Subject: Relay valve for truck air brakes

Hello,

We fit air brakes to trucks and trailers. On long vehicles the rear brakes lag, because all their air comes through the thin line from the foot valve. We need a pneumatic relay valve near the axle. It takes that line as a signal, fills the brake chambers from the nearby reservoir to the same pressure, and vents them on the spot. We'd take 100,000 a year, at no more than €20 each.

It hangs under our existing bracket, exhaust downward. The bracket has four forked arms, one at each corner, which stay outside a 94 mm circle and take M8 studs on a 74 mm square. Each arm and its locknut need 18 mm of stud. The room is 120 x 120 mm in plan and 135 mm high, studs included. Mass: 1 kg at most.

Supply and signal pipes arrive from the same side; two delivery pipes leave to left and right. Supply and delivery fittings are M22 x 1.5, the signal fitting M16 x 1.5. All need at least 14 mm of thread.

The system works at 10 bar and can stand at 13 bar, where nothing may yield. Expect -40 to +80 °C, salt spray, grit and stones. Type and batch data must stay readable after years of jet washing.

For quick brakes, the inlet and the exhaust should each open to at least 150 mm². With 10 bar of supply, delivery must start by 0.5 bar of signal. With 8 bar of supply, it should follow the signal within 0.2 bar between 3 and 6.5 bar, rising and falling.

Our manufacturing partner is a general vehicle-components works. It has machining, welding, presswork, forging, sand and pressure die casting, plastics and rubber moulding, spring winding, plating and painting, and buys standard parts from the usual trade suppliers.

Regards,
Purchasing, brake systems

# The design

## What the signal has to overcome

A piston compares signal with delivery. The signal must push it against springs, seal drag and supply pressure on the inlet valve, all within 0.5 bar. I allow 60 N for springs and 50 N for drag; the drag is an estimate, to be tested.

The worst pressure case is 13 bar of signal with no supply: the piston stands on its stop with the full load. The worst case for the joint is 13 bar on both sides of the piston.

## Choosing the valve and the piston

| Choice | Alternative, at the brief's limits | Chosen |
|---|---|---|
| Inlet valve | A plain disc on a 23.1 mm seat holds 419 N at 10 bar. It opens at (419 + 60 + 50) / 5080 = 0.104 MPa, or 1.04 bar: too late | A hollow sleeve, 20 mm outside and sealed. Supply acts only on π/4 (23.1² - 20²) = 105 mm² |
| Piston size | A 60 mm bore leaves 2626 mm²: (105 + 60 + 50) / 2626 = 0.082 MPa, or 0.82 bar | An 82 mm bore, 5080 mm² net: 0.42 bar |
| Piston or diaphragm | A clamped rim and rolling loop cut the effective radius to about 36 mm, or 3870 mm². Even without drag it starts at 165 / 3870 = 0.043 MPa, or 0.43 bar | A piston with an O-ring; the diaphragm starts no sooner |
| Top of the piston | Plain: the vented exhaust seat takes 314 mm² from the underside only, so falling delivery stands 5281 / 4967 - 1 = 6 % high, 0.41 bar at 6.5 bar | A sealed, vented 16 mm tail takes 201 mm² from the top as well |
| Fixing | Separate cover screws and mounting studs: eight fixings | Four long bolts do both, which the price asks for |

## One rubber face, two seats

The sleeve carries a rubber face. Its outer part shuts against the body's inlet seat; the piston's hollow stem lands on its inner part. The stem first travels 3.8 mm and shuts the exhaust, then pushes the sleeve down 3.2 mm and opens the inlet. Total stroke is 7 mm. Exhaust air leaves down the sleeve.

The stem has to pass through the 22 mm throat, so it is necked to 16 mm: π (11² - 8²) = 179 mm², about 177 mm² where the flared tip narrows the path. With the piston up, the gap round the tip is about 179 mm². The sleeve's 16.5 mm bore gives 214 mm².

The valve spring (1.7 mm wire) gives up to 39 N shut and 47 N open. It is 10 mm long when open; solid, it is 6.8 mm with ground ends and 8.5 mm without. The piston spring gives up to 21 N where the exhaust shuts.

## Closing the housing round the piston

The piston enters the cover from below, so its lower stop must follow it in. A separate ring does this, and also forms the pressure wall between cover and body. A 22 mm spigot cast on the body would save a joint and an O-ring, but its tall outside would need finishing for pilot and seal, on the side away from the body's turned bores. The ring's seal seats come finished from the mould.

The cover stands on four corner feet that take the bolt preload. The ring's shoulder stops 0.1 mm short of the cover, so the plastic isn't clamped and doesn't creep.

At 13 bar:

- cover and ring lift with 1.3 x π (45.3² - 8²) = 8.1 kN, or 2.0 kN a bolt, held by 14 mm of thread in the aluminium; the tightening load, which governs that thread, is still to be worked out;
- the piston lands with 1.3 x 5080 = 6.6 kN;
- the cover's wall, 3.85 mm at its thinnest round the bore, carries 1.3 x 41 / 3.85 = 14 MPa.

The signal port enters the cover from the side, as the pipe does. A port on top would put fitting and pipe above the tail's bore and use up the height.

## Keeping the road out

A rubber flap under the outlet bends open for exhaust air and springs back against water and grit. A guard stands 0.5 mm below its screw head and takes knocks. The sleeve's guide, seals and flap form a cartridge that goes in from below, held by a circlip against 1.3 x π (20² - 10²) = 1.2 kN plus the spring.

## Materials and processes at 100,000 a year

Iron is 2.7 times as dense as aluminium and would take the castings past 1 kg. Sand casting would leave more to machine; the volume pays for dies.

| Piece | Material | Process, and what it asks |
|---|---|---|
| Body | aluminium A380 | die cast with three slides, milled, turned, passivated; drafted U-shaped port bosses, cored passages, 0.5 mm of stock |
| Cover | aluminium A380 | die cast with one slide, bored, tapped, passivated; even walls, cored pockets |
| Spacer ring | PA6-GF30 | injection moulded through a diaphragm gate, then bored; seal seats open along the pull |
| Piston | PBT-GF30, which doesn't swell in wet air | injection moulded, rim, tail and grooves turned; ribs in place of thickness |
| Valve sleeve | aluminium 6061-T6 | turned, hard anodised |
| Valve face | nitrile rubber | vulcanised onto the sleeve; flash kept on the rim |
| Face retainer | steel DC01 | blanked, drawn, pierced, zinc plated |
| Guide washer | acetal | injection moulded; gate on a flat |
| Valve guide | PA6-GF30 | injection moulded; open grooves |
| Springs | stainless spring steel | coiled, closed ends |
| Exhaust flap | nitrile sheet | cut on a steel-rule die |
| Nameplate | aluminium 1050-H14 | blanked, tumbled, stamped with type and batch |

Bought: M8 x 75 bolts with locking patch, washers, six O-rings, the circlip, drive rivets, and the flap's screw and washer. Resin sealing of the castings' pores must also be bought in.

## Putting it together

1. Screw the flap to the guide; add the O-rings, guide washer, valve spring and rubbered sleeve with its retainer.
2. Push this cartridge up into the body and fit the circlip.
3. Rivet the nameplate to the cover. Push in the greased piston, then the ring with its seals.
4. Stand the piston spring in the body, press the cover down over it, and fit the four bolts from below.
5. Leak-test, released and applied.

## Against the brief

| Target | Verdict |
|---|---|
| 120 x 120 x 135 mm | Met: 104 x 100 x 119.9 mm |
| 1 kg | Met: 0.89 kg, calculated |
| Studs and bracket | Met: M8 on 74 mm, standing out 20.4 mm. The flat round each stud is narrow, so the arms must keep to their 94 mm circle |
| Pipes and threads | Met: directions as asked; 16 mm of thread in M22, 17 mm in M16 |
| 150 mm² | Met at the seats: 177 and 179 mm². Missed at the flap: beside its fold lines, 4.6 mm from the axis, the 20.6 mm outlet leaves two segments of 75 mm², 150 mm² in all, and the guide's spokes cover part of that. It needs a wider outlet or a smaller flap washer, which the model doesn't have yet. The gaps at the seats are rings under 3 mm wide, so flow, also past the flap, is to be tested |
| Start by 0.5 bar | Met by calculation at 0.42 bar; drag to be tested |
| Follow within 0.2 bar | Missed in part. Rising delivery is (5080 x signal - 194 N) / 4862: 0.26 bar low at 3 bar, and inside 0.2 bar only above about 4.4 bar. Falling, with 35 N of the drag on the piston's seals, is an estimated 0.10 to 0.18 bar high |
| No yield at 13 bar | To be tested; the piston's ribs carry an estimated 39 MPa |
| -40 to +80 °C | To be tested; the sleeve should keep more than 0.1 mm of play on diameter at -40 °C, before tolerances |
| Salt, grit, stones | To be tested. The circlip is open to the road and only blackened, which hardly keeps salt off; as it alone holds the cartridge, it must be changed for a stainless or zinc-flake coated one first |
| Readable data | To be tested: type and batch are stamped 0.2 mm deep into the plate's metal, about 3.5 mm high, before it is riveted on (the model shows sample characters). How they stand up to jet washing is open |
| 100,000 a year | Met in the choice of processes |
| €20 | Not costed: pieces, bought parts, tools and assembly must be added up before release. Served by double-duty bolts, die casting and moulded internals |

To follow within 0.2 bar at 3 bar with these piston seals and this piston spring, the valve spring would have to be weaker than the drag of the sleeve's O-ring, and the inlet might then stay open. So before release the piston must get lip seals on rim and tail, the rim's sealing both ways, and a weaker spring, to bring springs and drag from 110 N down to 5080 x 0.3 - 4862 x 0.28 - 0.8 x 105 = 78.6 N. Whether they do, and still seal at -40 °C, is to be tested; they may cost more than O-rings. The piston spring is also weaker than its seals' drag, so a very slow release may leave about 0.03 bar in the chambers. The model doesn't have these changes yet: it still shows O-rings on the piston and the present piston spring.

design.py (build123d, millimetres) builds the pieces and their assembly, and ends with product, the parts list, where each made piece names the folder of its shop programs. Its other words: bodies: what moves as one, the first standing still; joins: how the copies of a body hold; joints: a tree, each at 0 in the pose drawn; holds_by: the pair that keeps a setting, or hand, or load; flexible: thin and springy; stops: copies that meet at the end of a range; followers: pushed along until they touch; springs: their two ends; order: each copy with the way it comes from, and how far; show: about six seconds of the product at work; stands: false if it is held, hung or bolted down; mounted: what a wall, door or bench holds; part_of: the larger machine; limbs: a latch, tab or flap that bends as part of its piece; yearly: how many are made in a year; spec: the ratings, loads, sizes and flows of such a product.

FILE: design.py
"""Relay valve for truck air brakes. Heights count from the deck, the body's flat top."""
import math
from functools import cache

from build123d import *


UP = (Align.CENTER, Align.CENTER, Align.MIN)
DOWN = (Align.CENTER, Align.CENTER, Align.MAX)
STOCK = 0.5  # on cast faces that are machined
DRAFT, CORE_DRAFT, RIB_DRAFT = 1, 2, 0.6
LEAD_H, LEAD_ANGLE = 2, 20  # lead-in for O-rings
CORD, GROOVE_W, GROOVE_ROUND = 2.5, 3.3, 0.4  # O-rings of ring and guide
PITCH, TAP_LEAD, RUN_OUT = 1.5, 4.5, 3  # all four ports; the tap runs past the full thread by its lead

# Flange and bolts
BOLT_SQUARE, BOLT_D, BOLT_L, BOLT_CLEAR = 74, 8, 75, 9
BOLT_R = BOLT_SQUARE / math.sqrt(2)
BOLT_WASHER_D, BOLT_WASHER_HOLE, BOLT_WASHER_T = 16, 8.4, 1.6  # ISO 7089
FLANGE_MID, FLANGE_CORNER, FLANGE_ROUND = 47.8, 46.8, 10  # half widths of the bowed square, and its corners
FOOT_H, FOOT_GAP, FLANGE_TOP, SEAM = 10, 46, 17, 0.3

# Cover
DRUM_R, LUG_W, LUG_L, MOUNT_Z, DOME_Z = 45.3, 17.8, 10, 47, 54
HUB_R, HUB_Z, PAD_W, PAD_R, PAD_H, FIELD_W, FIELD_Y = 12.3, 61.3, 16, 15, 0.7, 13, 1
CONTROL_Z, CONTROL_R, CONTROL_FACE, CONTROL_BACK, SPOT_D = 56, 15, 45.5, 7, 44
CONTROL_D, CONTROL_THREAD, CONTROL_MOUTH = 16, 17, 17  # port 4 takes an M16 x 1.5 fitting, ISO 4039; it is tapped through into its passage
BORE_R, ROOF_Z, ROOF_R, ROOF_T = 41, 43, 38, 4  # piston bore
LAND_R, LAND_Z, SEAL_R = 45.5, 10.5, 43  # seats of the ring and its seal
SEAL_Z = LAND_Z + LEAD_H + GROOVE_W
TAIL_BORE_R, TAIL_BORE_Z, TAIL_LEAD, COLLAR_R = 8, 57, 1.4, 11  # bore for the piston's tail
BOLT_THREAD_Z = 24  # the lugs are tapped from the flange's underside to here

# Nameplate
PLATE_W, PLATE_L, PLATE_T, PLATE_ROUND, PLATE_Y = 12, 30, 0.5, 0.5, -24
PLATE_Z = CONTROL_Z + CONTROL_R + 0.5
PLATE_TEXT, TEXT_SIZE, TEXT_X, TEXT_DEPTH = ("RV10", "B0001"), 5, 2.7, 0.2  # samples of type and batch, between the rivets
RIVET_PITCH, RIVET_HEAD, RIVET_K = 24, 3.5, 1.2
RIVET_D, RIVET_RIDGES, RIVET_L, RIVET_CLEAR, RIVET_HOLE = 2, 2.15, 4, 2.4, 4.5

# Body
DECK_T, BOSS_R, BOSS_H = 3, 9.8, 8.5
PORT_Z, PORT_R, PORT_FACE = -15, 14.8, 52
PORT_D, PORT_THREAD, PORT_MOUTH = 22, 16, 23.7  # ports 1 and 2 take M22 x 1.5 fittings, ISO 4039
SUPPLY, DELIVERIES = 270, (0, 180)  # bearings of the ports
BOLT_SEAT_Z, BOLT_SEAT_R = -6, 8.3
BARREL_R, BARREL_Z, PASSAGE_R = 24.5, -38, 7.6
FRAME_T, FRAME_H, GUSSET_T, GUSSET_SLOPE = 5, 5, 6.5, 0.8  # ribs under the deck
WINDOW_X, WINDOW_L, WINDOW_W = 30, 13, 17  # from the deck to the delivery ports
REGISTER_R, REGISTER_T, REGISTER_H = 40.15, 2.5, 3  # centres the spacer ring, and by it the cover
THROAT_R, SEAT_ROUND, SEAT_LAND, SEAT_FLANK, SEAT_H, SEAT_Z = 11, 0.5, 0.1, 30, 1, -5.5  # rounded inlet seat
GUIDE_R, GUIDE_BORE_Z = 20, -24.2
CLIP_Z, CLIP_T, CLIP_SLOT, CLIP_GROOVE = -32.5, 1.75, 1.85, 42.5  # DIN 472 40 x 1.75
RECESS_R, RECESS_W, RECESS_Z = 17.7, 2.8, -1  # seat of the piston spring

# Strokes
EXHAUST_GAP, LIFT = 3.8, 3.2
STROKE = EXHAUST_GAP + LIFT

# Piston
PISTON_R, TAIL_R, PISTON_STOCK, PISTON_EDGE = BORE_R - 0.15, TAIL_BORE_R - 0.05, 0.3, 0.4
RIM_H, RIM_IN, CROWN_T, RIB_T, RIBS = 14, 36.2, 3, 2.4, 12
PISTON_SEAL_D, PISTON_CORD, PISTON_GROOVE_R, PISTON_GROOVE_W = 75, 3, 38.35, 4
STEM_R, STEM_BORE_R, NECK_R, NECK_Z = 10.4, 6.2, 8, -24  # the neck lets the air through the throat
TIP_R, TIP_ROUND, TIP_H, TIP_FLARE = 10.3, 0.3, 0.7, 30  # rounded exhaust seat; its crest has the sleeve's diameter
STEM_L = ROOF_Z - SEAT_Z - EXHAUST_GAP
SPRING_STEP, SPIGOT_R, SPIGOT_H, SPIGOT_ROUND = 19, 13.4, 3, 6
TAIL_H, TAIL_CORE_R, VENT_D = 13.5, 4, 3  # the sealed, vented tail offsets the exhaust seat's area
TAIL_SEAL_D, TAIL_CORD, TAIL_GROOVE_R, TAIL_GROOVE_W, TAIL_GROOVE_Z = 12, 2, 6.25, 2.5, 10.5

# Spacer ring
RING_R, RING_RIM_H, RING_WALL_R = 47.5, 4.5, 44.8
PILOT_R, RING_T, RING_BORE_R, RING_H = BORE_R - 0.05, 3.2, REGISTER_R + 0.15, ROOF_Z - RIM_H - STROKE
RING_STEP = LAND_Z - 0.1  # the bolts clamp the feet, not the ring
COVER_SEAL_D, DECK_SEAL_D, DECK_GROOVE_R, DECK_GROOVE_H = 81, 86, 45.3, 1.85  # the groove's outer wall grips its O-ring

# Valve
SLEEVE_R, SLEEVE_BORE_R, SLEEVE_L, SLEEVE_LEAD, HEAD_R, HEAD_T, HEAD_EDGE = 10, 8.25, 26, 1.4, 12.8, 2, 0.3
FACE_R, FACE_BORE_R, FACE_T, LIP_T = 14.2, 8.5, 2.5, 1
CUP_T, CUP_H, CUP_ROUND, CUP_HOLE = 0.6, 5, 1.2, 20.5
HEAD_Z = SEAT_Z - FACE_T
CUP_Z = HEAD_Z - HEAD_T - LIP_T - CUP_T

# Valve guide and exhaust
GUIDE_T, GUIDE_PLAY, GUIDE_WALL, OUTER_SEAT_R, INNER_SEAT_R, GUIDE_SEAL_D = 6.5, 0.1, 2, 18, 12.15, 35
SLEEVE_PLAY, BUSH_PLAY = 0.1, 0.15  # a side, round the anodised sleeve in the guide and in the acetal bush; both shrink toward it in the cold
WASHER_R, WASHER_T, WASHER_RIM_T, BUSH_T, BUSH_H, TONGUE_H = 19.7, 1.2, 1.6, 1.5, 9, 2.5
GATE_FLAT = WASHER_R - 0.6  # from the axis to the flat on the washer's rim
SNOUT_R, SNOUT_L, SPOKE_H, SPOKE_T, GUARD_R, GUARD_H, GUARD_GAP = 13.4, 9.5, 3.5, 1.8, 12, 4.7, 8
SCREW_BOSS_R, SCREW_BOSS_H, SCREW_PILOT = 3.3, 8, 2.4
FLAP_R, FLAP_T, FLAP_HOLE, PEG_H, SCREW_L, SCREW_HEAD_H = 11.5, 1.2, 5, 1, 9.5, 2.4
FLAP_WASHER_D, FLAP_WASHER_HOLE, FLAP_WASHER_T = 9, 3.2, 0.8
FLAP_ROOT, FLAP_SWING = FLAP_WASHER_D / 2 + 0.1, 45
WASHER_Z, SNOUT_Z = CLIP_Z + GUIDE_T, CLIP_Z - SNOUT_L
SCREW_Z = SNOUT_Z - PEG_H - FLAP_WASHER_T
DECK = GUARD_H - SNOUT_Z  # above the floor

# Springs
VALVE_SPRING = dict(wire=1.7, outer=27.4, active_coils=2, free_length=29, fitted_length=round(CUP_Z - WASHER_Z - WASHER_T, 1))
PISTON_SPRING = dict(wire=2, outer=34, active_coils=4, free_length=38, fitted_length=ROOF_Z - SPRING_STEP - RECESS_Z)

BOLTS = GridLocations(BOLT_SQUARE, BOLT_SQUARE, 2, 2).locations
RIVETS = [(0, PLATE_Y + side * RIVET_PITCH / 2) for side in (-1, 1)]
CONTROL = Plane((0, -CONTROL_FACE, CONTROL_Z), (1, 0, 0), (0, -1, 0))
PORTS = {a: Plane(Rot(Z=a) * Plane((PORT_FACE, 0, PORT_Z), (0, 1, 0), (1, 0, 0)).location) for a in (SUPPLY, *DELIVERIES)}


def lean(length, angle=DRAFT):
    return length * math.tan(math.radians(angle))


def lead_in(r, z, length=LEAD_H):
    """The ramp that takes an O-ring from the level z up into a bore."""
    return (r + lean(length, LEAD_ANGLE), z), (r, z + length)


# The turned bores, as (radius, height) from their mouths inward
COVER_BORE = [(LAND_R, FOOT_H - STOCK), (LAND_R, LAND_Z), *lead_in(SEAL_R, LAND_Z), (SEAL_R, SEAL_Z), *lead_in(BORE_R, SEAL_Z), (BORE_R, ROOF_Z), (ROOF_R - 1.5, ROOF_Z)]
TAIL_BORE = [*lead_in(TAIL_BORE_R, ROOF_Z + STOCK, TAIL_LEAD), (TAIL_BORE_R, TAIL_BORE_Z), (TAIL_BORE_R - 1, TAIL_BORE_Z)]
BODY_BORE = [*lead_in(GUIDE_R, BARREL_Z), (GUIDE_R, CLIP_Z - CLIP_SLOT), *lead_in(GUIDE_R, CLIP_Z), (GUIDE_R, GUIDE_BORE_Z), (GUIDE_R - 2, GUIDE_BORE_Z)]


def near(items, *points):
    """The vertex or edge that lies nearest to each point."""
    return [items.sort_by_distance(p)[0] for p in points]


def roots(part):
    """The edges where what was added last meets the rest."""
    return near(part.edges(), *[e @ 0.5 for e in part.edges(Select.NEW)])


def top_of_walls(part, z):
    """The upper edges of the walls that stand on the level z."""
    walls = [f for f in part.faces() if f.bounding_box().min.Z < z + 0.1]
    return [e for f in walls for e in f.edges() if e.bounding_box().min.Z > z + 0.1]


def hanging(sketch, z, depth, taper=DRAFT):
    """Drafted prisms that hang from the level z."""
    prisms = [Solid.extrude(face, (0, 0, -depth)) for face in sketch.faces()]
    return Pos(Z=z) * Part([p.draft(p.faces().sort_by(Axis.Z)[1:-1], Plane.XY, -taper) for p in prisms])


def flange_outline(inset=0):
    corner = FLANGE_CORNER - inset
    with BuildSketch() as outline:
        with BuildLine():
            side = ThreePointArc((corner, -corner), (FLANGE_MID - inset, 0), (corner, corner))
            add([side.rotate(Axis.Z, a) for a in (90, 180, 270)])
        make_face()
        fillet(outline.vertices(), FLANGE_ROUND - inset)
    return outline.sketch


def arch(radius, legs):
    """Section of a port boss: round about the origin, with drafted legs toward -y."""
    x, y, _ = Vector(radius, 0).rotate(Axis.Z, DRAFT)
    foot = x + lean(legs + y)
    with BuildSketch() as section:
        with BuildLine():
            ThreePointArc((x, y), (0, radius), (-x, y))
            Polyline((x, y), (foot, -legs), (-foot, -legs), (-x, y))
        make_face()
    return section.sketch


def tapped_port(d, thread, mouth):
    """What is cut away for a port, from its face along -z."""
    r, core, cone, depth = d / 2, (d - PITCH) / 2, (mouth - d) / 2, thread + TAP_LEAD
    with BuildPart() as port:
        with BuildSketch(Plane.XZ):
            Polygon((0, 0), (r + cone, 0), (r, -cone), (r, -depth), (core, -depth), (core, -depth - RUN_OUT), (0, -depth - RUN_OUT), align=None)
        revolve(axis=Axis.Z)
    return port.part


def control_boss():
    with BuildPart() as boss:
        with BuildSketch(CONTROL.offset(STOCK)):
            add(arch(CONTROL_R, CONTROL_Z - (FOOT_H + FLANGE_TOP) / 2))
        extrude(amount=CONTROL_BACK - CONTROL_FACE - STOCK)
        draft(boss.faces().sort_by(Axis.Y)[-1], Plane.XY.offset(DOME_Z), CORE_DRAFT)
        fillet(boss.faces().sort_by(Axis.Y)[-1].edges().sort_by(Axis.Z)[1:], 3)
        with BuildSketch(Plane.XZ) as hub:
            Polygon((0, MOUNT_Z), (HUB_R, MOUNT_Z), (HUB_R - lean(HUB_Z - MOUNT_Z, CORE_DRAFT), HUB_Z), (0, HUB_Z), align=None)
            fillet(near(hub.vertices(), (HUB_R, HUB_Z)), 2.5)
        revolve(axis=Axis.Z)
    return boss.part


def pocket(width, front, back, top, corner):
    """A cored pocket that rises from the cover's bore into the control boss"""
    base = ROOF_Z - ROOF_T
    with BuildPart() as core:
        with BuildSketch(Plane.XY.offset(base)):
            with Locations((0, (front + back) / 2)):
                Rectangle(width, back - front)
        extrude(amount=top - base, taper=CORE_DRAFT)
        fillet(core.edges().filter_by_position(Axis.Z, base + 1, top + 1), corner)
    return core.part


def cover_room():
    """The cored inside of the cover"""
    wall, seat, tail = BORE_R - STOCK + 0.1, SEAL_R - STOCK, TAIL_BORE_R - STOCK
    step, roof, collar, ceiling = SEAL_Z - STOCK, ROOF_Z - STOCK, ROOF_Z + STOCK, TAIL_BORE_Z + STOCK
    with BuildPart() as room:
        with BuildSketch(Plane.XZ) as section:
            with BuildLine():
                dome = ThreePointArc(*[(r, DOME_Z - ROOF_T - (DOME_Z - MOUNT_Z) * (r / DRUM_R) ** 2) for r in (COLLAR_R, ROOF_R / 2, ROOF_R - 1)])
                Polyline(dome @ 1, (ROOF_R, roof), (wall - lean(roof - step), roof), (wall, step), (seat - 0.2, step), (seat, FOOT_H), (0, FOOT_H),
                         (0, ceiling), (tail - lean(ceiling - collar, CORE_DRAFT), ceiling), (tail, collar), (COLLAR_R - STOCK, collar), dome @ 0)
            make_face()
            fillet(near(section.vertices(), dome @ 0, dome @ 1), 1.5)
            fillet(near(section.vertices(), (wall, roof), (tail, ceiling)), 0.8)
        revolve(axis=Axis.Z)
        add(pocket(22, 8 - CONTROL_FACE, -26, MOUNT_Z + 2.5, 2))  # cores out the metal beside the port
        with Locations(CONTROL):  # wall round the port's thread
            Cylinder(CONTROL_D / 2 + 2.5, CONTROL_THREAD + TAP_LEAD, align=DOWN, mode=Mode.SUBTRACT)
        add(pocket(19, CONTROL_THREAD - CONTROL_FACE, -COLLAR_R - STOCK, CONTROL_Z + CONTROL_D / 2 + STOCK, 3))  # leads the control air to the piston
    return room.part


@cache
def cover_casting():
    with BuildPart() as cover:
        # Drum with four bolt lugs, under a shallow dome
        with BuildSketch(Plane.XY.offset(FLANGE_TOP)) as plan:
            Circle(DRUM_R)
            with PolarLocations(BOLT_R - LUG_L / 2, 4, 45):
                SlotCenterToCenter(LUG_L, LUG_W)
            fillet(plan.vertices().group_by(lambda v: math.hypot(v.X, v.Y))[0], 1.8)
        extrude(amount=DOME_Z, taper=DRAFT)
        with BuildSketch(Plane.XZ) as crown:
            with BuildLine():
                dome = TangentArc((0, DOME_Z), (DRUM_R, MOUNT_Z), tangent=(1, 0))
                Polyline(dome @ 1, (BOLT_SQUARE, MOUNT_Z), (BOLT_SQUARE, 0), (0, 0), dome @ 0)
            make_face()
            fillet(near(crown.vertices(), dome @ 1), 10)
        revolve(axis=Axis.Z, mode=Mode.INTERSECT)
        fillet(top_of_walls(cover, FLANGE_TOP), 2)
        # Flange, blended into the walls
        with Locations((0, 0, FLANGE_TOP)):
            Box(2 * BOLT_SQUARE, 2 * BOLT_SQUARE, FLANGE_TOP - FOOT_H, align=DOWN)
        fillet(cover.faces().filter_by_position(Axis.Z, FLANGE_TOP - 0.1, FLANGE_TOP + 0.1)[0].inner_wires()[0].edges(), 1.5)
        with BuildSketch(Plane.XY.offset(FOOT_H)):
            add(flange_outline())
        extrude(amount=DOME_Z, taper=DRAFT, mode=Mode.INTERSECT)
        fillet(top_of_walls(cover, FOOT_H), 1.2)
        # Control boss and hub, with pads for the nameplate and the maker's mark
        add(control_boss())
        fillet([e for e in roots(cover) if e.center().Y > -CONTROL_FACE], 1.2)
        with BuildSketch(Plane.XY.offset(PLATE_Z)):
            with Locations((0, PLATE_Y)):
                RectangleRounded(PLATE_W - 1, PLATE_L - 1, 1)
        extrude(amount=-4, taper=-10)
        with BuildSketch(Plane.XY.offset(HUB_Z)):
            with Locations((0, -CONTROL_BACK - 1)):
                Rectangle(PAD_W, 2 * PAD_R, align=(Align.CENTER, Align.MIN))
                Circle(PAD_R, mode=Mode.INTERSECT)
        extrude(amount=PAD_H, taper=15)
        with BuildSketch(Plane.XY.offset(HUB_Z + PAD_H)):  # its sunk field
            with Locations((0, FIELD_Y)):
                RectangleRounded(FIELD_W, FIELD_Y + CONTROL_BACK - 1.5, 1.5, align=(Align.CENTER, Align.MAX))
        extrude(amount=-PAD_H, taper=15, mode=Mode.SUBTRACT)
        # Feet round the spacer ring, set back under the flange by a seam
        with BuildSketch(mode=Mode.PRIVATE) as feet:
            add(flange_outline(SEAM))
            Circle(RING_R + 0.5, mode=Mode.SUBTRACT)
            with PolarLocations(0, 2, angular_range=180):
                Rectangle(FOOT_GAP, 2 * BOLT_SQUARE, mode=Mode.SUBTRACT)
            fillet([v for v in feet.vertices() if min(abs(v.X), abs(v.Y)) < FOOT_GAP / 2 + 1], 2)
            with PolarLocations(BOLT_R - LUG_L / 2, 4, 45):  # notches for the bolts
                SlotCenterToCenter(LUG_L, BOLT_CLEAR + 0.6, mode=Mode.SUBTRACT)
        add(hanging(feet.sketch, FOOT_H, FOOT_H + STOCK))
        # Cored inside and holes
        add(cover_room(), mode=Mode.SUBTRACT)
        with Locations(CONTROL.offset(STOCK)):
            mouth, depth = (CONTROL_D - PITCH - STOCK) / 2, CONTROL_THREAD - 1.5
            Cone(mouth - lean(depth, CORE_DRAFT), mouth, depth, align=DOWN, mode=Mode.SUBTRACT)
        with Locations(*BOLTS):
            with Locations((0, 0, BOLT_THREAD_Z)):
                Cone(4.15, 4.6, MOUNT_Z - BOLT_THREAD_Z, align=UP, mode=Mode.SUBTRACT)
            with Locations((0, 0, FOOT_H)):
                Cone(3.25, 3, BOLT_THREAD_Z - FOOT_H - 1.5, align=UP, mode=Mode.SUBTRACT)
    return cover.part


def make_cover():
    with BuildPart() as cover:
        add(cover_casting())
        split(bisect_by=Plane.XY)
        with BuildSketch(Plane.XZ):
            Polygon((0, FOOT_H - STOCK), *COVER_BORE, *TAIL_BORE, (0, TAIL_BORE_Z), align=None)
        revolve(axis=Axis.Z, mode=Mode.SUBTRACT)
        with Locations(CONTROL):
            Cylinder(SPOT_D / 2, 2 * STOCK, align=UP, mode=Mode.SUBTRACT)
            add(tapped_port(CONTROL_D, CONTROL_THREAD, CONTROL_MOUTH), mode=Mode.SUBTRACT)
        with Locations(*BOLTS):
            Cylinder(BOLT_D / 2, BOLT_THREAD_Z, align=UP, mode=Mode.SUBTRACT)
        with Locations(*[(x, y, PLATE_Z) for x, y in RIVETS]):
            Hole(RIVET_D / 2, RIVET_HOLE)
    return cover.part


def port_core(bearing):
    """The cored passage of a lower port: to the valve's room for supply, to the window for delivery"""
    mouth = (PORT_D - PITCH - STOCK) / 2
    if bearing == SUPPLY:
        step, depth = PORT_THREAD + TAP_LEAD + RUN_OUT + 1, PORT_FACE - GUIDE_R + 4
        end = [(mouth - lean(step), -step), (PASSAGE_R + 0.2, -step - 3), (PASSAGE_R, -depth)]
    else:
        depth = PORT_FACE - WINDOW_X + WINDOW_L / 2 + STOCK
        end = [(mouth - lean(depth), 1 - depth), (mouth - lean(depth) - 1, -depth)]
    with BuildPart() as core:
        with BuildSketch(Plane.XZ):
            Polygon((0, STOCK), (mouth, STOCK), *end, (0, -depth), align=None)
        revolve(axis=Axis.Z)
    return PORTS[bearing] * core.part


def valve_room():
    """The cored room round the valve, with the inlet seat and the spring's recess"""
    wall, throat, seat, roof = GUIDE_R - STOCK, THROAT_R - STOCK, THROAT_R + SEAT_ROUND + SEAT_LAND, SEAT_Z + SEAT_H
    root = (seat + lean(SEAT_H, 90 - SEAT_FLANK), roof)  # the seat's gentle outer flank stays as cast
    with BuildPart() as room:
        with BuildSketch(Plane.XZ) as section:
            Polygon((0, STOCK), (RECESS_R + 0.2, STOCK), (RECESS_R, RECESS_Z), (RECESS_R - RECESS_W, RECESS_Z), (throat, SEAT_Z + 0.7),
                    (throat - 0.1, SEAT_Z - STOCK), (seat - lean(STOCK, 90 - SEAT_FLANK), SEAT_Z - STOCK), root,
                    (wall - lean(roof - BARREL_Z, 1.5), roof), (wall, BARREL_Z), (0, BARREL_Z), align=None)
            fillet(near(section.vertices(), (wall, roof), root), 1.5)
        revolve(axis=Axis.Z)
    return room.part

@cache
def body_casting():
    with BuildPart() as body:
        # Port bosses, barrel, deck and bolt bosses
        for port in PORTS.values():
            with BuildSketch(port.offset(STOCK)):
                add(arch(PORT_R, STOCK - PORT_Z), rotation=180)
            extrude(amount=BARREL_R / 2 - PORT_FACE - STOCK)
        with BuildSketch(Plane.YZ) as barrel:
            Polygon((0, STOCK), (BARREL_R + lean(-BARREL_Z), STOCK), (BARREL_R, BARREL_Z), (0, BARREL_Z), align=None)
            fillet(near(barrel.vertices(), (BARREL_R, BARREL_Z)), 1)
        revolve(axis=Axis.Z)
        fillet([e for e in roots(body) if e.center().Z < 0], 2)
        add(hanging(flange_outline(), STOCK, DECK_T + STOCK))
        fillet([e for e in roots(body) if e.center().Z < 0], 1.5)
        with BuildPart(mode=Mode.PRIVATE) as boss:
            Cone(BOSS_R - lean(BOSS_H - DECK_T), BOSS_R, BOSS_H - DECK_T, align=UP)
            fillet(boss.edges().sort_by(Axis.Z)[0], 0.8)
            Cone(BOLT_SEAT_R + 0.1, BOLT_SEAT_R, BOSS_H + BOLT_SEAT_Z, align=UP, mode=Mode.SUBTRACT)
        add([bolt * Pos(Z=-BOSS_H) * boss.part for bolt in BOLTS])
        # A frame from bolt boss to bolt boss, and gussets from the barrel to the bosses and to the back
        with BuildSketch(mode=Mode.PRIVATE) as frame:
            with PolarLocations(BOLT_SQUARE / 2, 4):
                SlotOverall(BOLT_SQUARE - 2 * BOLT_SEAT_R - 1, FRAME_T, rotation=90)
        add(hanging(frame.sketch, -DECK_T, FRAME_H, CORE_DRAFT))
        to_bosses = [(a, BOLT_R - BOLT_SEAT_R - 0.4) for a in (45, 135, 225, 315)]
        for bearing, reach in [*to_bosses, (90, BOLT_SQUARE / 2 + 1.5)]:
            with BuildSketch(mode=Mode.PRIVATE) as plan:
                SlotOverall(reach, GUSSET_T, align=(Align.MIN, Align.CENTER))
            rib = hanging(plan.sketch, -DECK_T, -BARREL_Z - 2 * DECK_T).split(Plane((reach, 0, 1 - BOSS_H), z_dir=(-GUSSET_SLOPE, 0, 1)))
            add(rib.rotate(Axis.Z, bearing))
        # Register on the deck, with a lead-in; the deck inside it stays as cast
        inner, outer = REGISTER_R - REGISTER_T, REGISTER_R + STOCK
        with BuildSketch(Plane.XZ):
            Polygon((inner, 0), (outer, 0), (outer, STOCK), (outer - 0.1, REGISTER_H - 1.2), (outer - 1.3, REGISTER_H), (inner + 0.2, REGISTER_H), align=None)
        revolve(axis=Axis.Z)
        Cylinder(inner, STOCK, align=UP, mode=Mode.SUBTRACT)
        # Cored rooms and holes
        add(valve_room(), mode=Mode.SUBTRACT)
        with BuildSketch(mode=Mode.PRIVATE) as windows:
            with PolarLocations(WINDOW_X, 2):
                RectangleRounded(WINDOW_L, WINDOW_W, 3)
        add(hanging(windows.sketch, STOCK, -PORT_Z, CORE_DRAFT), mode=Mode.SUBTRACT)
        with BuildSketch(mode=Mode.PRIVATE) as hollow:  # cores out the metal over the supply passage, clear of its thread
            for y, width, mode in ((GUIDE_R + STOCK, 28, Mode.ADD), (BARREL_R + 1.5, 13, Mode.SUBTRACT)):
                with Locations((0, -y)):
                    Rectangle(width, inner, align=(Align.CENTER, Align.MAX), mode=mode)
            Circle(inner - 0.8, mode=Mode.INTERSECT)
            fillet(hollow.vertices(), 2)
        add(hanging(hollow.sketch, STOCK, DECK_T, 10), mode=Mode.SUBTRACT)
        add([port_core(a) for a in PORTS], mode=Mode.SUBTRACT)
        with Locations(*[bolt * Pos(Z=STOCK) for bolt in BOLTS]):
            Cone(BOLT_CLEAR / 2, BOLT_CLEAR / 2 + 0.4, STOCK - BOLT_SEAT_Z, align=DOWN, mode=Mode.SUBTRACT)
    return body.part


def make_body():
    with BuildPart() as body:
        add(body_casting())
        with BuildSketch():
            Circle(BOLT_SQUARE)
            Circle(REGISTER_R, mode=Mode.SUBTRACT)
        extrude(amount=REGISTER_H, mode=Mode.SUBTRACT)
        with BuildSketch(Plane.XZ) as bore:
            Polygon((0, BARREL_Z), *BODY_BORE, (FACE_R, SEAT_Z), (THROAT_R, SEAT_Z), (THROAT_R, 0), (0, 0), align=None)
            fillet(near(bore.vertices(), (THROAT_R, SEAT_Z)), SEAT_ROUND)
        revolve(axis=Axis.Z, mode=Mode.SUBTRACT)
        with Locations((0, 0, CLIP_Z)):
            Cylinder(CLIP_GROOVE / 2, CLIP_SLOT, align=DOWN, mode=Mode.SUBTRACT)
        with Locations(*PORTS.values()):
            Cylinder(2 * PORT_R, 2 * STOCK, align=UP, mode=Mode.SUBTRACT)
            add(tapped_port(PORT_D, PORT_THREAD, PORT_MOUTH), mode=Mode.SUBTRACT)
    return body.part


def make_spacer_ring():
    """The pressure wall between deck and cover."""
    inner, groove, shelf = PILOT_R - RING_T, DECK_GROOVE_R - GROOVE_W, SEAL_Z - GROOVE_W
    floor = (groove, DECK_GROOVE_H), (DECK_GROOVE_R, DECK_GROOVE_H)
    rim = (RING_R - lean(RING_RIM_H), RING_RIM_H), (RING_WALL_R, RING_RIM_H)
    shoulder = (SEAL_R - 0.1, RING_STEP), (SEAL_R - 0.15, shelf)  # keeps the O-ring above the cover's lead-in
    pilot = (PILOT_R, shelf), (PILOT_R - lean(RING_H - shelf, RIB_DRAFT), RING_H)
    bevel = (inner, shelf - 0.5), (RING_BORE_R - 0.1, shelf - 4)
    with BuildPart() as ring:
        with BuildSketch(Plane.XZ) as section:
            Polygon((RING_BORE_R, 0), (groove - 0.05, 0), *floor, (DECK_GROOVE_R + 0.05, 0), (RING_R, 0), *rim, (RING_WALL_R - lean(RING_STEP - RING_RIM_H), RING_STEP),
                    *shoulder, *pilot, (inner - lean(RING_H - shelf, RIB_DRAFT), RING_H), *bevel, align=None)
            fillet(near(section.vertices(), *floor, *rim, shoulder[0], *pilot), GROOVE_ROUND)
            fillet(near(section.vertices(), *bevel), 2)
        revolve(axis=Axis.Z)
    return ring.part


@cache
def piston_moulding():
    """Its crown lies on z = 0; rim, groove and tail have stock for turning"""
    r, tail, tip = PISTON_R + PISTON_STOCK, TAIL_R + PISTON_STOCK, TIP_H - STEM_L
    neck = (NECK_R, NECK_Z - 4), (NECK_R, tip + lean(TIP_R - NECK_R, TIP_FLARE))
    lip = (TIP_R, -STEM_L), (TIP_R - 2.5 * TIP_ROUND, -STEM_L)
    groove = [(PISTON_GROOVE_R + PISTON_STOCK, side * (PISTON_GROOVE_W / 2 - PISTON_STOCK) - RIM_H / 2) for side in (1, -1)]
    core = (STEM_BORE_R - lean(STEM_L, RIB_DRAFT), -CROWN_T), (TAIL_CORE_R, CROWN_T), (TAIL_CORE_R - lean(TAIL_H), TAIL_H - CROWN_T)
    with BuildPart() as piston:
        # Ribs, with a seat and a centring cone for the spring
        with BuildSketch(mode=Mode.PRIVATE) as ribs:
            with PolarLocations((STEM_R + RIM_IN) / 2, RIBS):
                Rectangle(RIM_IN - STEM_R + 2, RIB_T)
        add(hanging(ribs.sketch, -CROWN_T, SPRING_STEP + SPIGOT_H, RIB_DRAFT))
        with BuildSketch(Plane.XZ) as outline:
            Polygon((0, 0), (r, 0), (r, -RIM_H), (RIM_IN - 1, -RIM_H), (SPIGOT_R + 7, -SPRING_STEP), (SPIGOT_R, -SPRING_STEP),
                    (STEM_R - 1, -SPRING_STEP - SPIGOT_H), (0, -SPRING_STEP - SPIGOT_H), align=None)
            fillet(near(outline.vertices(), (SPIGOT_R, -SPRING_STEP)), SPIGOT_ROUND)
        revolve(axis=Axis.Z, mode=Mode.INTERSECT)
        # Hollow tail, crown, grooved rim, and the necked stem that flares into the exhaust seat
        with BuildSketch(Plane.XZ) as section:
            Polygon((0, TAIL_H), (tail - lean(TAIL_H, RIB_DRAFT), TAIL_H), (tail, 0), (r, 0), (r, groove[0][1] + 0.1), *groove, (r, groove[1][1] - 0.1), (r, -RIM_H),
                    (RIM_IN + lean(RIM_H - CROWN_T), -RIM_H), (RIM_IN, -CROWN_T), (STEM_R + lean(-NECK_Z, RIB_DRAFT), -CROWN_T), (STEM_R, NECK_Z), *neck,
                    (TIP_R + lean(TIP_H, 2), tip), *lip, (TIP_R - 1.3, 0.5 - STEM_L), (STEM_BORE_R, 1 - STEM_L), *core, (0, TAIL_H - CROWN_T), align=None)
            fillet(near(section.vertices(), *neck, *core, (RIM_IN, -CROWN_T), (STEM_R, -CROWN_T)), 1)
            fillet(near(section.vertices(), *lip, *groove), TIP_ROUND)
        revolve(axis=Axis.Z)
    return piston.part


def make_piston():
    """Turned in one chucking, which takes the mould's split lines off both seal grooves"""
    with BuildPart() as piston:
        add(piston_moulding())
        with BuildSketch(Plane.XZ) as turned:
            Polygon((VENT_D / 2, TAIL_H), (TAIL_R, TAIL_H), (TAIL_R, 0), (PISTON_R, 0), (PISTON_R, -STEM_L - 1), (VENT_D / 2, -STEM_L - 1), align=None)
            chamfer(near(turned.vertices(), (TAIL_R, TAIL_H), (PISTON_R, 0)), PISTON_EDGE)
            with Locations((PISTON_GROOVE_R, -RIM_H / 2)):
                Rectangle(RIM_H, PISTON_GROOVE_W, align=(Align.MIN, Align.CENTER), mode=Mode.SUBTRACT)
            with Locations((TAIL_GROOVE_R, TAIL_GROOVE_Z)):
                Rectangle(TAIL_R, TAIL_GROOVE_W, align=(Align.MIN, Align.CENTER), mode=Mode.SUBTRACT)
        revolve(axis=Axis.Z, mode=Mode.INTERSECT)
    return piston.part


def make_valve_sleeve():
    """The top of its head lies on z = 0"""
    with BuildPart() as sleeve:
        Cylinder(HEAD_R, HEAD_T, align=DOWN)
        chamfer(sleeve.edges().filter_by(GeomType.CIRCLE), HEAD_EDGE)
        Cylinder(SLEEVE_R, SLEEVE_L - SLEEVE_LEAD, align=DOWN)
        with Locations((0, 0, -SLEEVE_L)):
            Cone(SLEEVE_R - lean(SLEEVE_LEAD, LEAD_ANGLE), SLEEVE_R, SLEEVE_LEAD, align=UP)
        Hole(SLEEVE_BORE_R)
    return sleeve.part


def make_valve_face():
    """Vulcanised round the sleeve's head, and has the same origin"""
    low = -HEAD_T - LIP_T
    with BuildPart() as face:
        with BuildSketch(Plane.XZ) as section:
            Polygon((FACE_BORE_R, FACE_T), (FACE_R, FACE_T), (FACE_R, low), (FACE_BORE_R, low), align=None)
            fillet(near(section.vertices(), (FACE_R, low)), CUP_ROUND)
            fillet(near(section.vertices(), (FACE_R, FACE_T)), 0.5)
        revolve(axis=Axis.Z)
        add(make_valve_sleeve(), mode=Mode.SUBTRACT)
    return face.part


def make_face_retainer():
    """The valve spring's upper seat; it also backs the rubber's rim"""
    with BuildPart() as cup:
        Cylinder(FACE_R + CUP_T, CUP_H, align=UP)
        fillet(cup.edges().sort_by(Axis.Z)[0], CUP_ROUND + CUP_T)
        offset(amount=-CUP_T, openings=cup.faces().sort_by(Axis.Z)[-1])
        Hole(CUP_HOLE / 2)
    return cup.part


def guide_groove(depth, play=0):
    """The ring-shaped groove between the guide's seal seats, from its top edge: inner side down, outer side up"""
    inner, outer = INNER_SEAT_R + GUIDE_WALL + play, OUTER_SEAT_R - GUIDE_WALL - play
    slope = lean(depth, CORE_DRAFT)
    return (inner, 0), (inner + slope, -depth), (outer - slope, -depth), (outer, 0)


def make_valve_guide():
    """Its flange stands on z = 0; the washer closes both seal seats"""
    r, bore, mouth = GUIDE_R - GUIDE_PLAY, SLEEVE_R + SLEEVE_PLAY, FLAP_R - 1.2
    floor, spokes, slope = GUIDE_T - GROOVE_W, SPOKE_H - SNOUT_L, lean(GROOVE_W)
    groove = [(x, GUIDE_T + z) for x, z in guide_groove(GROOVE_W)]
    corners = (INNER_SEAT_R, floor), (OUTER_SEAT_R, floor), *groove[1:3]
    with BuildPart() as guide:
        with BuildSketch(Plane.XZ) as section:
            Polygon((bore + lean(floor - spokes, RIB_DRAFT), floor), corners[0], (INNER_SEAT_R + slope, GUIDE_T), *groove, (OUTER_SEAT_R - slope, GUIDE_T), corners[1], (r - slope, floor), (r, 0),
                    (SNOUT_R + lean(SNOUT_L + GUARD_H), 0), (SNOUT_R, -SNOUT_L - GUARD_H), (GUARD_R + lean(GUARD_H), -SNOUT_L - GUARD_H), (GUARD_R, -SNOUT_L),
                    (mouth, -SNOUT_L), (mouth - lean(SPOKE_H), spokes), (bore, spokes), align=None)
            fillet(near(section.vertices(), (SNOUT_R, 0)), 1)
            fillet(near(section.vertices(), *corners), GROOVE_ROUND)
        revolve(axis=Axis.Z)
        with BuildSketch(Plane.XY.offset(-SNOUT_L)):  # air gaps in the guard, which stands below the screw and takes knocks
            with PolarLocations(GUARD_R, 3, 60):
                Rectangle(GUARD_GAP - 2, GUARD_GAP)
        extrude(amount=-GUARD_H, taper=-CORE_DRAFT, mode=Mode.SUBTRACT)
        with BuildSketch(mode=Mode.PRIVATE) as star:  # screw boss on three spokes
            Circle(SCREW_BOSS_R)
            with PolarLocations(FLAP_R / 2, 3):
                Rectangle(FLAP_R, SPOKE_T)
        add(hanging(star.sketch, spokes, SPOKE_H))
        with Locations((0, 0, spokes)):
            Cone(SCREW_BOSS_R, SCREW_BOSS_R - 0.3, SCREW_BOSS_H - SPOKE_H, align=UP)
        with Locations((0, 0, -SNOUT_L)):  # the peg limits the squeeze on the flap
            Cylinder(FLAP_HOLE / 2, PEG_H, align=DOWN)
        Hole(SCREW_PILOT / 2)
    return guide.part


def make_guide_washer():
    """Its tongue centres it on the guide; its bush is the sleeve's upper bearing, and centres the spring"""
    bore, top = SLEEVE_R + BUSH_PLAY, WASHER_T + BUSH_H
    slope = lean(top, RIB_DRAFT)
    root, seat = (bore + BUSH_T + slope, WASHER_T), VALVE_SPRING["outer"] / 2 + 0.4
    with BuildPart() as washer:
        with BuildSketch(Plane.XZ) as section:
            Polygon((bore + slope, 0), *guide_groove(TONGUE_H, GUIDE_PLAY), (WASHER_R, 0), (WASHER_R - lean(WASHER_RIM_T), WASHER_RIM_T),
                    (seat + 0.4, WASHER_RIM_T), (seat, WASHER_T), root, (bore + BUSH_T, top), (bore, top), align=None)
            fillet(near(section.vertices(), root, (bore, top), (bore + BUSH_T, top)), GROOVE_ROUND)
        revolve(axis=Axis.Z)
        with BuildSketch():  # the flat keeps the gate's vestige inside the rim's circle, clear of the body's bore
            with Locations((0, GATE_FLAT)):
                Rectangle(WASHER_R, WASHER_R, align=(Align.CENTER, Align.MIN))
        extrude(amount=WASHER_RIM_T, taper=-DRAFT, mode=Mode.SUBTRACT)
    return washer.part


def disc(d, hole, thickness):
    with BuildPart() as part:
        Cylinder(d / 2, thickness, align=UP)
        Hole(hole / 2)
    return part.part


def make_bolt_washer():
    return disc(BOLT_WASHER_D, BOLT_WASHER_HOLE, BOLT_WASHER_T)


def make_exhaust_flap():
    return disc(2 * FLAP_R, FLAP_HOLE, FLAP_T)


def make_flap_washer():
    return disc(FLAP_WASHER_D, FLAP_WASHER_HOLE, FLAP_WASHER_T)


def coil(wire, outer, fitted_length, **_):
    return disc(outer, outer - 2 * wire, fitted_length)


def make_valve_spring():
    return coil(**VALVE_SPRING)


def make_piston_spring():
    return coil(**PISTON_SPRING)


def make_nameplate():
    with BuildPart() as plate:
        with BuildSketch():
            RectangleRounded(PLATE_W, PLATE_L, PLATE_ROUND)
            with GridLocations(0, RIVET_PITCH, 1, 2):
                Circle(RIVET_CLEAR / 2, mode=Mode.SUBTRACT)
        extrude(amount=PLATE_T)
        with BuildSketch(Plane.XY.offset(PLATE_T)):  # stamped data, read along the plate
            for text, x in zip(PLATE_TEXT, (-TEXT_X, TEXT_X)):
                with Locations((x, 0)):
                    Text(text, TEXT_SIZE, rotation=90)
        extrude(amount=-TEXT_DEPTH, mode=Mode.SUBTRACT)
    return plate.part


def make_rivet(tip=0.6, groove=0.4, ridge=0.14):
    """ISO 8746; the ridges beside its three grooves bite into the drilled hole."""
    with BuildPart() as rivet:
        with BuildSketch():
            Circle(RIVET_D / 2)
            for side in (-17, 17):
                with PolarLocations(RIVET_RIDGES / 2 - ridge, 3, side):
                    Circle(ridge)
            with PolarLocations(RIVET_D / 2, 3):
                Rectangle(groove, groove, rotation=45, mode=Mode.SUBTRACT)
        extrude(amount=tip - RIVET_L)
        with Locations((0, 0, -RIVET_L)):
            Cone(0.38 * RIVET_D, 0.49 * RIVET_D, tip, align=UP)
        with BuildSketch(Plane.XZ):
            with BuildLine():
                head = TangentArc((0, RIVET_K), (RIVET_HEAD / 2, 0), tangent=(1, 0))
                Polyline(head @ 1, (0, 0), head @ 0)
            make_face()
        revolve(axis=Axis.Z)
    return rivet.part


def make_bolt(across=13, head=5.3):
    """ISO 4017; its end is the mounting stud."""
    with BuildPart() as bolt:
        with BuildSketch():
            RegularPolygon(across / 2, 6, major_radius=False)
        extrude(amount=head)
        with Locations((0, 0, head)):
            Cone(across / 2 + lean(head, 52), across / 2, head, align=DOWN, mode=Mode.INTERSECT)
        Cylinder(BOLT_D / 2, BOLT_L, align=DOWN)
        chamfer(bolt.edges().sort_by(Axis.Z)[0], 0.8)
    return bolt.part


def make_flap_screw(d=2.9, head=5.5):
    """Forms its own thread in the guide's boss"""
    with BuildPart() as screw:
        Cylinder(head / 2, SCREW_HEAD_H, align=UP)
        fillet(screw.edges().sort_by(Axis.Z)[-1], 1)
        with Locations((0, 0, SCREW_HEAD_H)):  # cross recess
            with PolarLocations(0, 2, angular_range=180):
                Box(2.8, 0.6, 1.5, align=DOWN, mode=Mode.SUBTRACT)
        Cylinder(d / 2, SCREW_L, align=DOWN)
        chamfer(screw.edges().sort_by(Axis.Z)[0], 1.1)
    return screw.part


def make_circlip(lug=5.8, width=3.9, hole=2.5, gap=7):
    """DIN 472, sprung into its groove"""
    outer = CLIP_GROOVE / 2
    reach = outer - lug + hole
    turn = math.degrees(math.asin((gap / 2 + hole) / reach))
    with BuildPart() as clip:
        with BuildSketch() as flat:
            Circle(outer + width)
            with Locations((0, -0.2 * width)):
                Circle(outer - 0.8 * width, mode=Mode.SUBTRACT)
            with Locations(Rot(Z=turn) * Pos(-gap / 4, -outer)):
                Rectangle(2 * hole + gap / 2, 2 * lug)
            mirror(about=Plane.YZ)
            Circle(outer, mode=Mode.INTERSECT)
            Rectangle(gap, 2 * outer, align=(Align.CENTER, Align.MAX), mode=Mode.SUBTRACT)
            fillet(flat.vertices(), 0.2 * width)
            with PolarLocations(reach, 2, 270 - turn, 4 * turn):
                Circle(hole / 2, mode=Mode.SUBTRACT)
        extrude(amount=CLIP_T)
    return clip.part


def make_o_ring(bore, cord=CORD):
    """bore: as it lies in its groove."""
    with BuildPart() as ring:
        Torus((bore + cord) / 2, cord / 2)
    return ring.part


def at(z, x=0, y=0):
    return Pos(x, y, DECK + z)

if __name__ == "__main__":
    bolt, washer, rivet = make_bolt(), make_bolt_washer(), make_rivet()
    assembly = Compound(children=[
        at(0) * make_body(),  # Body-1
        at(0) * make_cover(),  # Cover-1
        at(0) * make_spacer_ring(),  # Spacer ring-1
        at(DECK_GROOVE_H / 2) * make_o_ring(DECK_SEAL_D),  # Deck O-ring-1
        at(SEAL_Z - GROOVE_W / 2) * make_o_ring(SEAL_R + PILOT_R - CORD),  # Cover O-ring-1
        *[at(BOLT_SEAT_Z - BOLT_WASHER_T) * place * washer for place in BOLTS],  # Bolt washer
        *[at(BOLT_SEAT_Z - BOLT_WASHER_T) * place * Rot(Z=-15) * Rot(X=180) * bolt for place in BOLTS],  # Bolt
        at(PLATE_Z, y=PLATE_Y) * make_nameplate(),  # Nameplate-1
        *[at(PLATE_Z + PLATE_T, x, y) * rivet for x, y in RIVETS],  # Drive rivet
        at(ROOF_Z) * make_piston(),  # Piston-1
        at(ROOF_Z - RIM_H / 2) * make_o_ring(BORE_R + PISTON_GROOVE_R - PISTON_CORD, PISTON_CORD),  # Piston O-ring-1
        at(ROOF_Z + TAIL_GROOVE_Z) * make_o_ring(TAIL_BORE_R + TAIL_GROOVE_R - TAIL_CORD, TAIL_CORD),  # Tail O-ring-1
        at(RECESS_Z) * make_piston_spring(),  # Piston spring-1
        at(HEAD_Z) * make_valve_sleeve(),  # Valve sleeve-1
        at(HEAD_Z) * make_valve_face(),  # Valve face-1
        at(CUP_Z) * make_face_retainer(),  # Face retainer-1
        at(WASHER_Z + WASHER_T) * make_valve_spring(),  # Valve spring-1
        at(WASHER_Z) * make_guide_washer(),  # Guide washer-1
        at(CLIP_Z) * make_valve_guide(),  # Valve guide-1
        at(WASHER_Z - GROOVE_W / 2) * make_o_ring(2 * SLEEVE_R),  # Sleeve O-ring-1
        at(WASHER_Z - GROOVE_W / 2) * make_o_ring(GUIDE_R + OUTER_SEAT_R - CORD),  # Guide O-ring-1
        at(CLIP_Z - CLIP_T) * make_circlip(),  # Circlip-1
        at(SNOUT_Z - FLAP_T) * make_exhaust_flap(),  # Exhaust flap-1
        at(SCREW_Z) * make_flap_washer(),  # Flap washer-1
        at(SCREW_Z) * Rot(X=180) * make_flap_screw(),  # Flap screw-1
    ])


def point(z, x=0, y=0):
    return [x, y, DECK + z]


def put(*copies, side=1, travel=30):
    return {"put": list(copies), "from": [0, 0, side], "travel": travel}


def flap(name, side):
    near_x, far_x = sorted((side * FLAP_ROOT, side * 2 * SNOUT_R))
    return {"name": name, "of": "Exhaust flap-1", "box": [[near_x, -2 * SNOUT_R, -1], [far_x, 2 * SNOUT_R, FLAP_T + 1]],
            "at": point(SNOUT_Z - FLAP_T, x=side * FLAP_ROOT), "axis": [0, side, 0], "range": [0, FLAP_SWING]}


CASTING = {"material": "aluminium A380", "finish": "#968b6e passivated aluminium"}
NBR = {"material": "rubber NBR", "finish": "black rubber"}  # a grade for -40 C; the O-rings are greased, and drawn stretched into their grooves but unsqueezed
FLAPS = {"right flap": 1, "left flap": -1}
BOLT_COPIES, WASHER_COPIES = ([f"{name}-{k}" for k in (1, 2, 3, 4)] for name in ("Bolt", "Bolt washer"))
IN_SUPPLY, IN_EXHAUST = point(PORT_Z, y=2 - PORT_FACE), point(SNOUT_Z + 2, x=-6.5)
IN_CONTROL, OVER_PISTON = point(CONTROL_Z, y=2 - CONTROL_FACE), point(ROOF_Z + 2, y=2 * COLLAR_R)
IN_DELIVERY = [point(PORT_Z, x=side * (PORT_FACE - 2)) for side in (1, -1)]

product = {
    "name": "Air brake relay valve",
    "yearly": 100000,
    "pieces": {
        "Body": {"folder": "body", **CASTING},
        "Cover": {"folder": "cover", **CASTING},
        "Spacer ring": {"folder": "spacer_ring", "material": "PA6-GF30", "finish": "black plastic"},
        "Nameplate": {"folder": "nameplate", "material": "aluminium 1050-H14", "finish": "aluminium"},
        "Piston": {"folder": "piston", "material": "PBT-GF30", "finish": "#e4dfc8 plastic"},  # doesn't swell in wet air
        "Piston spring": {"folder": "piston_spring", "material": "stainless spring steel 301", "finish": "stainless steel"},
        "Valve sleeve": {"folder": "valve_sleeve", "material": "aluminium 6061-T6", "finish": "hard anodised aluminium"},
        "Valve face": {"folder": "valve_face", **NBR},
        "Face retainer": {"folder": "face_retainer", "material": "steel DC01", "finish": "zinc steel"},
        "Valve spring": {"folder": "valve_spring", "material": "stainless spring steel 301", "finish": "stainless steel"},
        "Guide washer": {"folder": "guide_washer", "material": "acetal (POM)", "finish": "white plastic"},
        "Valve guide": {"folder": "valve_guide", "material": "PA6-GF30", "finish": "black plastic"},
        "Exhaust flap": {"folder": "exhaust_flap", **NBR},
        "Bolt": {"bought": f"ISO4017 M8x{BOLT_L} 8.8 with locking patch", "finish": "zinc steel"},  # the patch lies where the lug is tapped
        "Bolt washer": {"bought": "ISO7089 M8", "finish": "zinc steel"},
        "Drive rivet": {"bought": "grooved pin 2 x 4, round head, steel, ISO 8746", "material": "mild steel", "finish": "zinc steel", "grams": 0.15},
        "Deck O-ring": {"bought": f"ORING {DECK_SEAL_D}x{CORD}", **NBR},
        "Cover O-ring": {"bought": f"ORING {COVER_SEAL_D}x{CORD}", **NBR},
        "Piston O-ring": {"bought": f"ORING {PISTON_SEAL_D}x{PISTON_CORD}", **NBR},
        "Tail O-ring": {"bought": f"ORING {TAIL_SEAL_D}x{TAIL_CORD}", **NBR},
        "Sleeve O-ring": {"bought": f"ORING {2 * SLEEVE_R}x{CORD}", **NBR},
        "Guide O-ring": {"bought": f"ORING {GUIDE_SEAL_D}x{CORD}", **NBR},
        "Circlip": {"bought": "bore circlip DIN 472 40 x 1.75, groove 42.5 x 1.85", "material": "spring steel", "finish": "blackened spring steel", "grams": 5, "flexible": True},
        "Flap washer": {"bought": "large or penny washer ISO7093 M3, 9 x 0.8, zinc steel", "material": "mild steel", "finish": "zinc steel", "grams": 0.35},
        "Flap screw": {"bought": "TAPPING 2.9x9.5", "finish": "zinc steel"},
    },
    "bodies": {"housing": ["Body-1", "Cover-1"], "piston": ["Piston-1", "Piston O-ring-1", "Tail O-ring-1"], "valve": ["Valve sleeve-1", "Valve face-1", "Face retainer-1"]},
    "joins": [["Drive rivet-1", "Cover-1", "press"], ["Drive rivet-2", "Cover-1", "press"], ["Valve face-1", "Valve sleeve-1", "overmould"]],
    "joints": [
        {"name": "piston", "type": "slide", "on": "housing", "moves": "piston", "at": point(ROOF_Z - RIM_H / 2), "axis": [0, 0, -1], "range": [0, STROKE],
         "holds_by": "load"},  # control air drives it down and delivery air lifts it; its spring only offsets part of the O-rings' drag
        {"name": "valve", "type": "slide", "on": "housing", "moves": "valve", "at": point(CLIP_Z), "axis": [0, 0, -1], "range": [0, LIFT]},  # ended by the piston's stop
    ],
    "stops": [
        {"joint": "piston", "at": 0, "between": ["Piston-1", "Cover-1"]},
        {"joint": "piston", "at": STROKE, "between": ["Piston-1", "Spacer ring-1"]},
        {"joint": "valve", "at": 0, "between": ["Valve face-1", "Body-1"]},  # under supply pressure the seat sinks about 0.3 into the rubber
    ],
    "limbs": [flap(*wing) for wing in FLAPS.items()],
    "followers": [{"joint": "valve", "between": ["Valve face-1", "Piston-1"], "toward": -1}],
    "springs": [
        {"copy": "Piston spring-1", "from": ["housing", point(RECESS_Z)], "to": ["piston", point(ROOF_Z - SPRING_STEP)]},
        {"copy": "Valve spring-1", "from": ["housing", point(WASHER_Z + WASHER_T)], "to": ["valve", point(CUP_Z)]},
    ],
    "order": [
        put("Body-1"),
        {"group": "cartridge", "steps": [
            put("Valve guide-1"), put("Exhaust flap-1", side=-1, travel=10), put("Flap washer-1", side=-1, travel=10), put("Flap screw-1", side=-1, travel=15),
            put("Sleeve O-ring-1", "Guide O-ring-1", travel=10), put("Guide washer-1", travel=10), put("Valve spring-1", travel=15),
            {"group": "valve", "steps": [put("Valve sleeve-1"), put("Valve face-1", travel=10), put("Face retainer-1", side=-1)]}, put("@valve")]},
        put("@cartridge", side=-1, travel=40),
        put("Circlip-1", side=-1),
        put("Piston spring-1"),  # it stands loose until the cover is pressed down on it
        {"group": "cover", "steps": [
            put("Cover-1"), put("Nameplate-1", travel=10), put("Drive rivet-1", "Drive rivet-2", travel=10),
            {"group": "piston", "steps": [put("Piston-1"), put("Piston O-ring-1", "Tail O-ring-1", travel=25)]}, put("@piston", side=-1, travel=60),
            {"group": "ring", "steps": [put("Spacer ring-1"), put("Cover O-ring-1", travel=15), put("Deck O-ring-1", side=-1, travel=10)]}, put("@ring", side=-1)]},
        put("@cover", travel=40),
        put(*WASHER_COPIES, side=-1),
        put(*BOLT_COPIES, side=-1, travel=80),
    ],
    "show": [
        {"move": {"piston": EXHAUST_GAP}, "seconds": 1.2}, {"move": {"piston": STROKE}, "seconds": 1.2}, {"move": {"piston": EXHAUST_GAP}, "seconds": 1.4},
        {"move": {"piston": 0, **dict.fromkeys(FLAPS, FLAP_SWING)}, "seconds": 1.2}, {"move": dict.fromkeys(FLAPS, 0), "seconds": 1},
    ],
    "stands": False,
    "mounted": BOLT_COPIES,
    "part_of": "truck air brake system",
    "spec": {
        "size": [104, 100, 119.9], "grams": 890,
        "mates": [["Body-1", "M22x1.5"], ["Cover-1", "M16x1.5"]],
        "loads": [{"in": "Body-1", "bar": 13}, {"in": "Cover-1", "bar": 13}, {"in": "Spacer ring-1", "bar": 13},
                  {"joint": "piston", "newtons": 6600}],  # 13 bar of control air with no supply stands the piston on its stop
        "work": [{"drive": "piston", "by": "fluid", "out": "valve", "travel": LIFT}],
        "flows": [  # at the seats the air passes ring-shaped gaps with the area of a 15 mm bore
            *[{"of": "air", "bar": 10, "in": IN_SUPPLY, "out": port, "open": {"piston": STROKE}, "shut": {"piston": 0}, "bore": 15} for port in IN_DELIVERY],
            {"of": "air", "bar": 10, "in": IN_DELIVERY[0], "out": IN_EXHAUST, "open": {"piston": 0}, "shut": {"piston": STROKE}, "bore": 15},
            {"of": "air", "bar": 10, "in": IN_CONTROL, "out": OVER_PISTON, "open": {"piston": 0}, "bore": 8},
        ],
    },
}
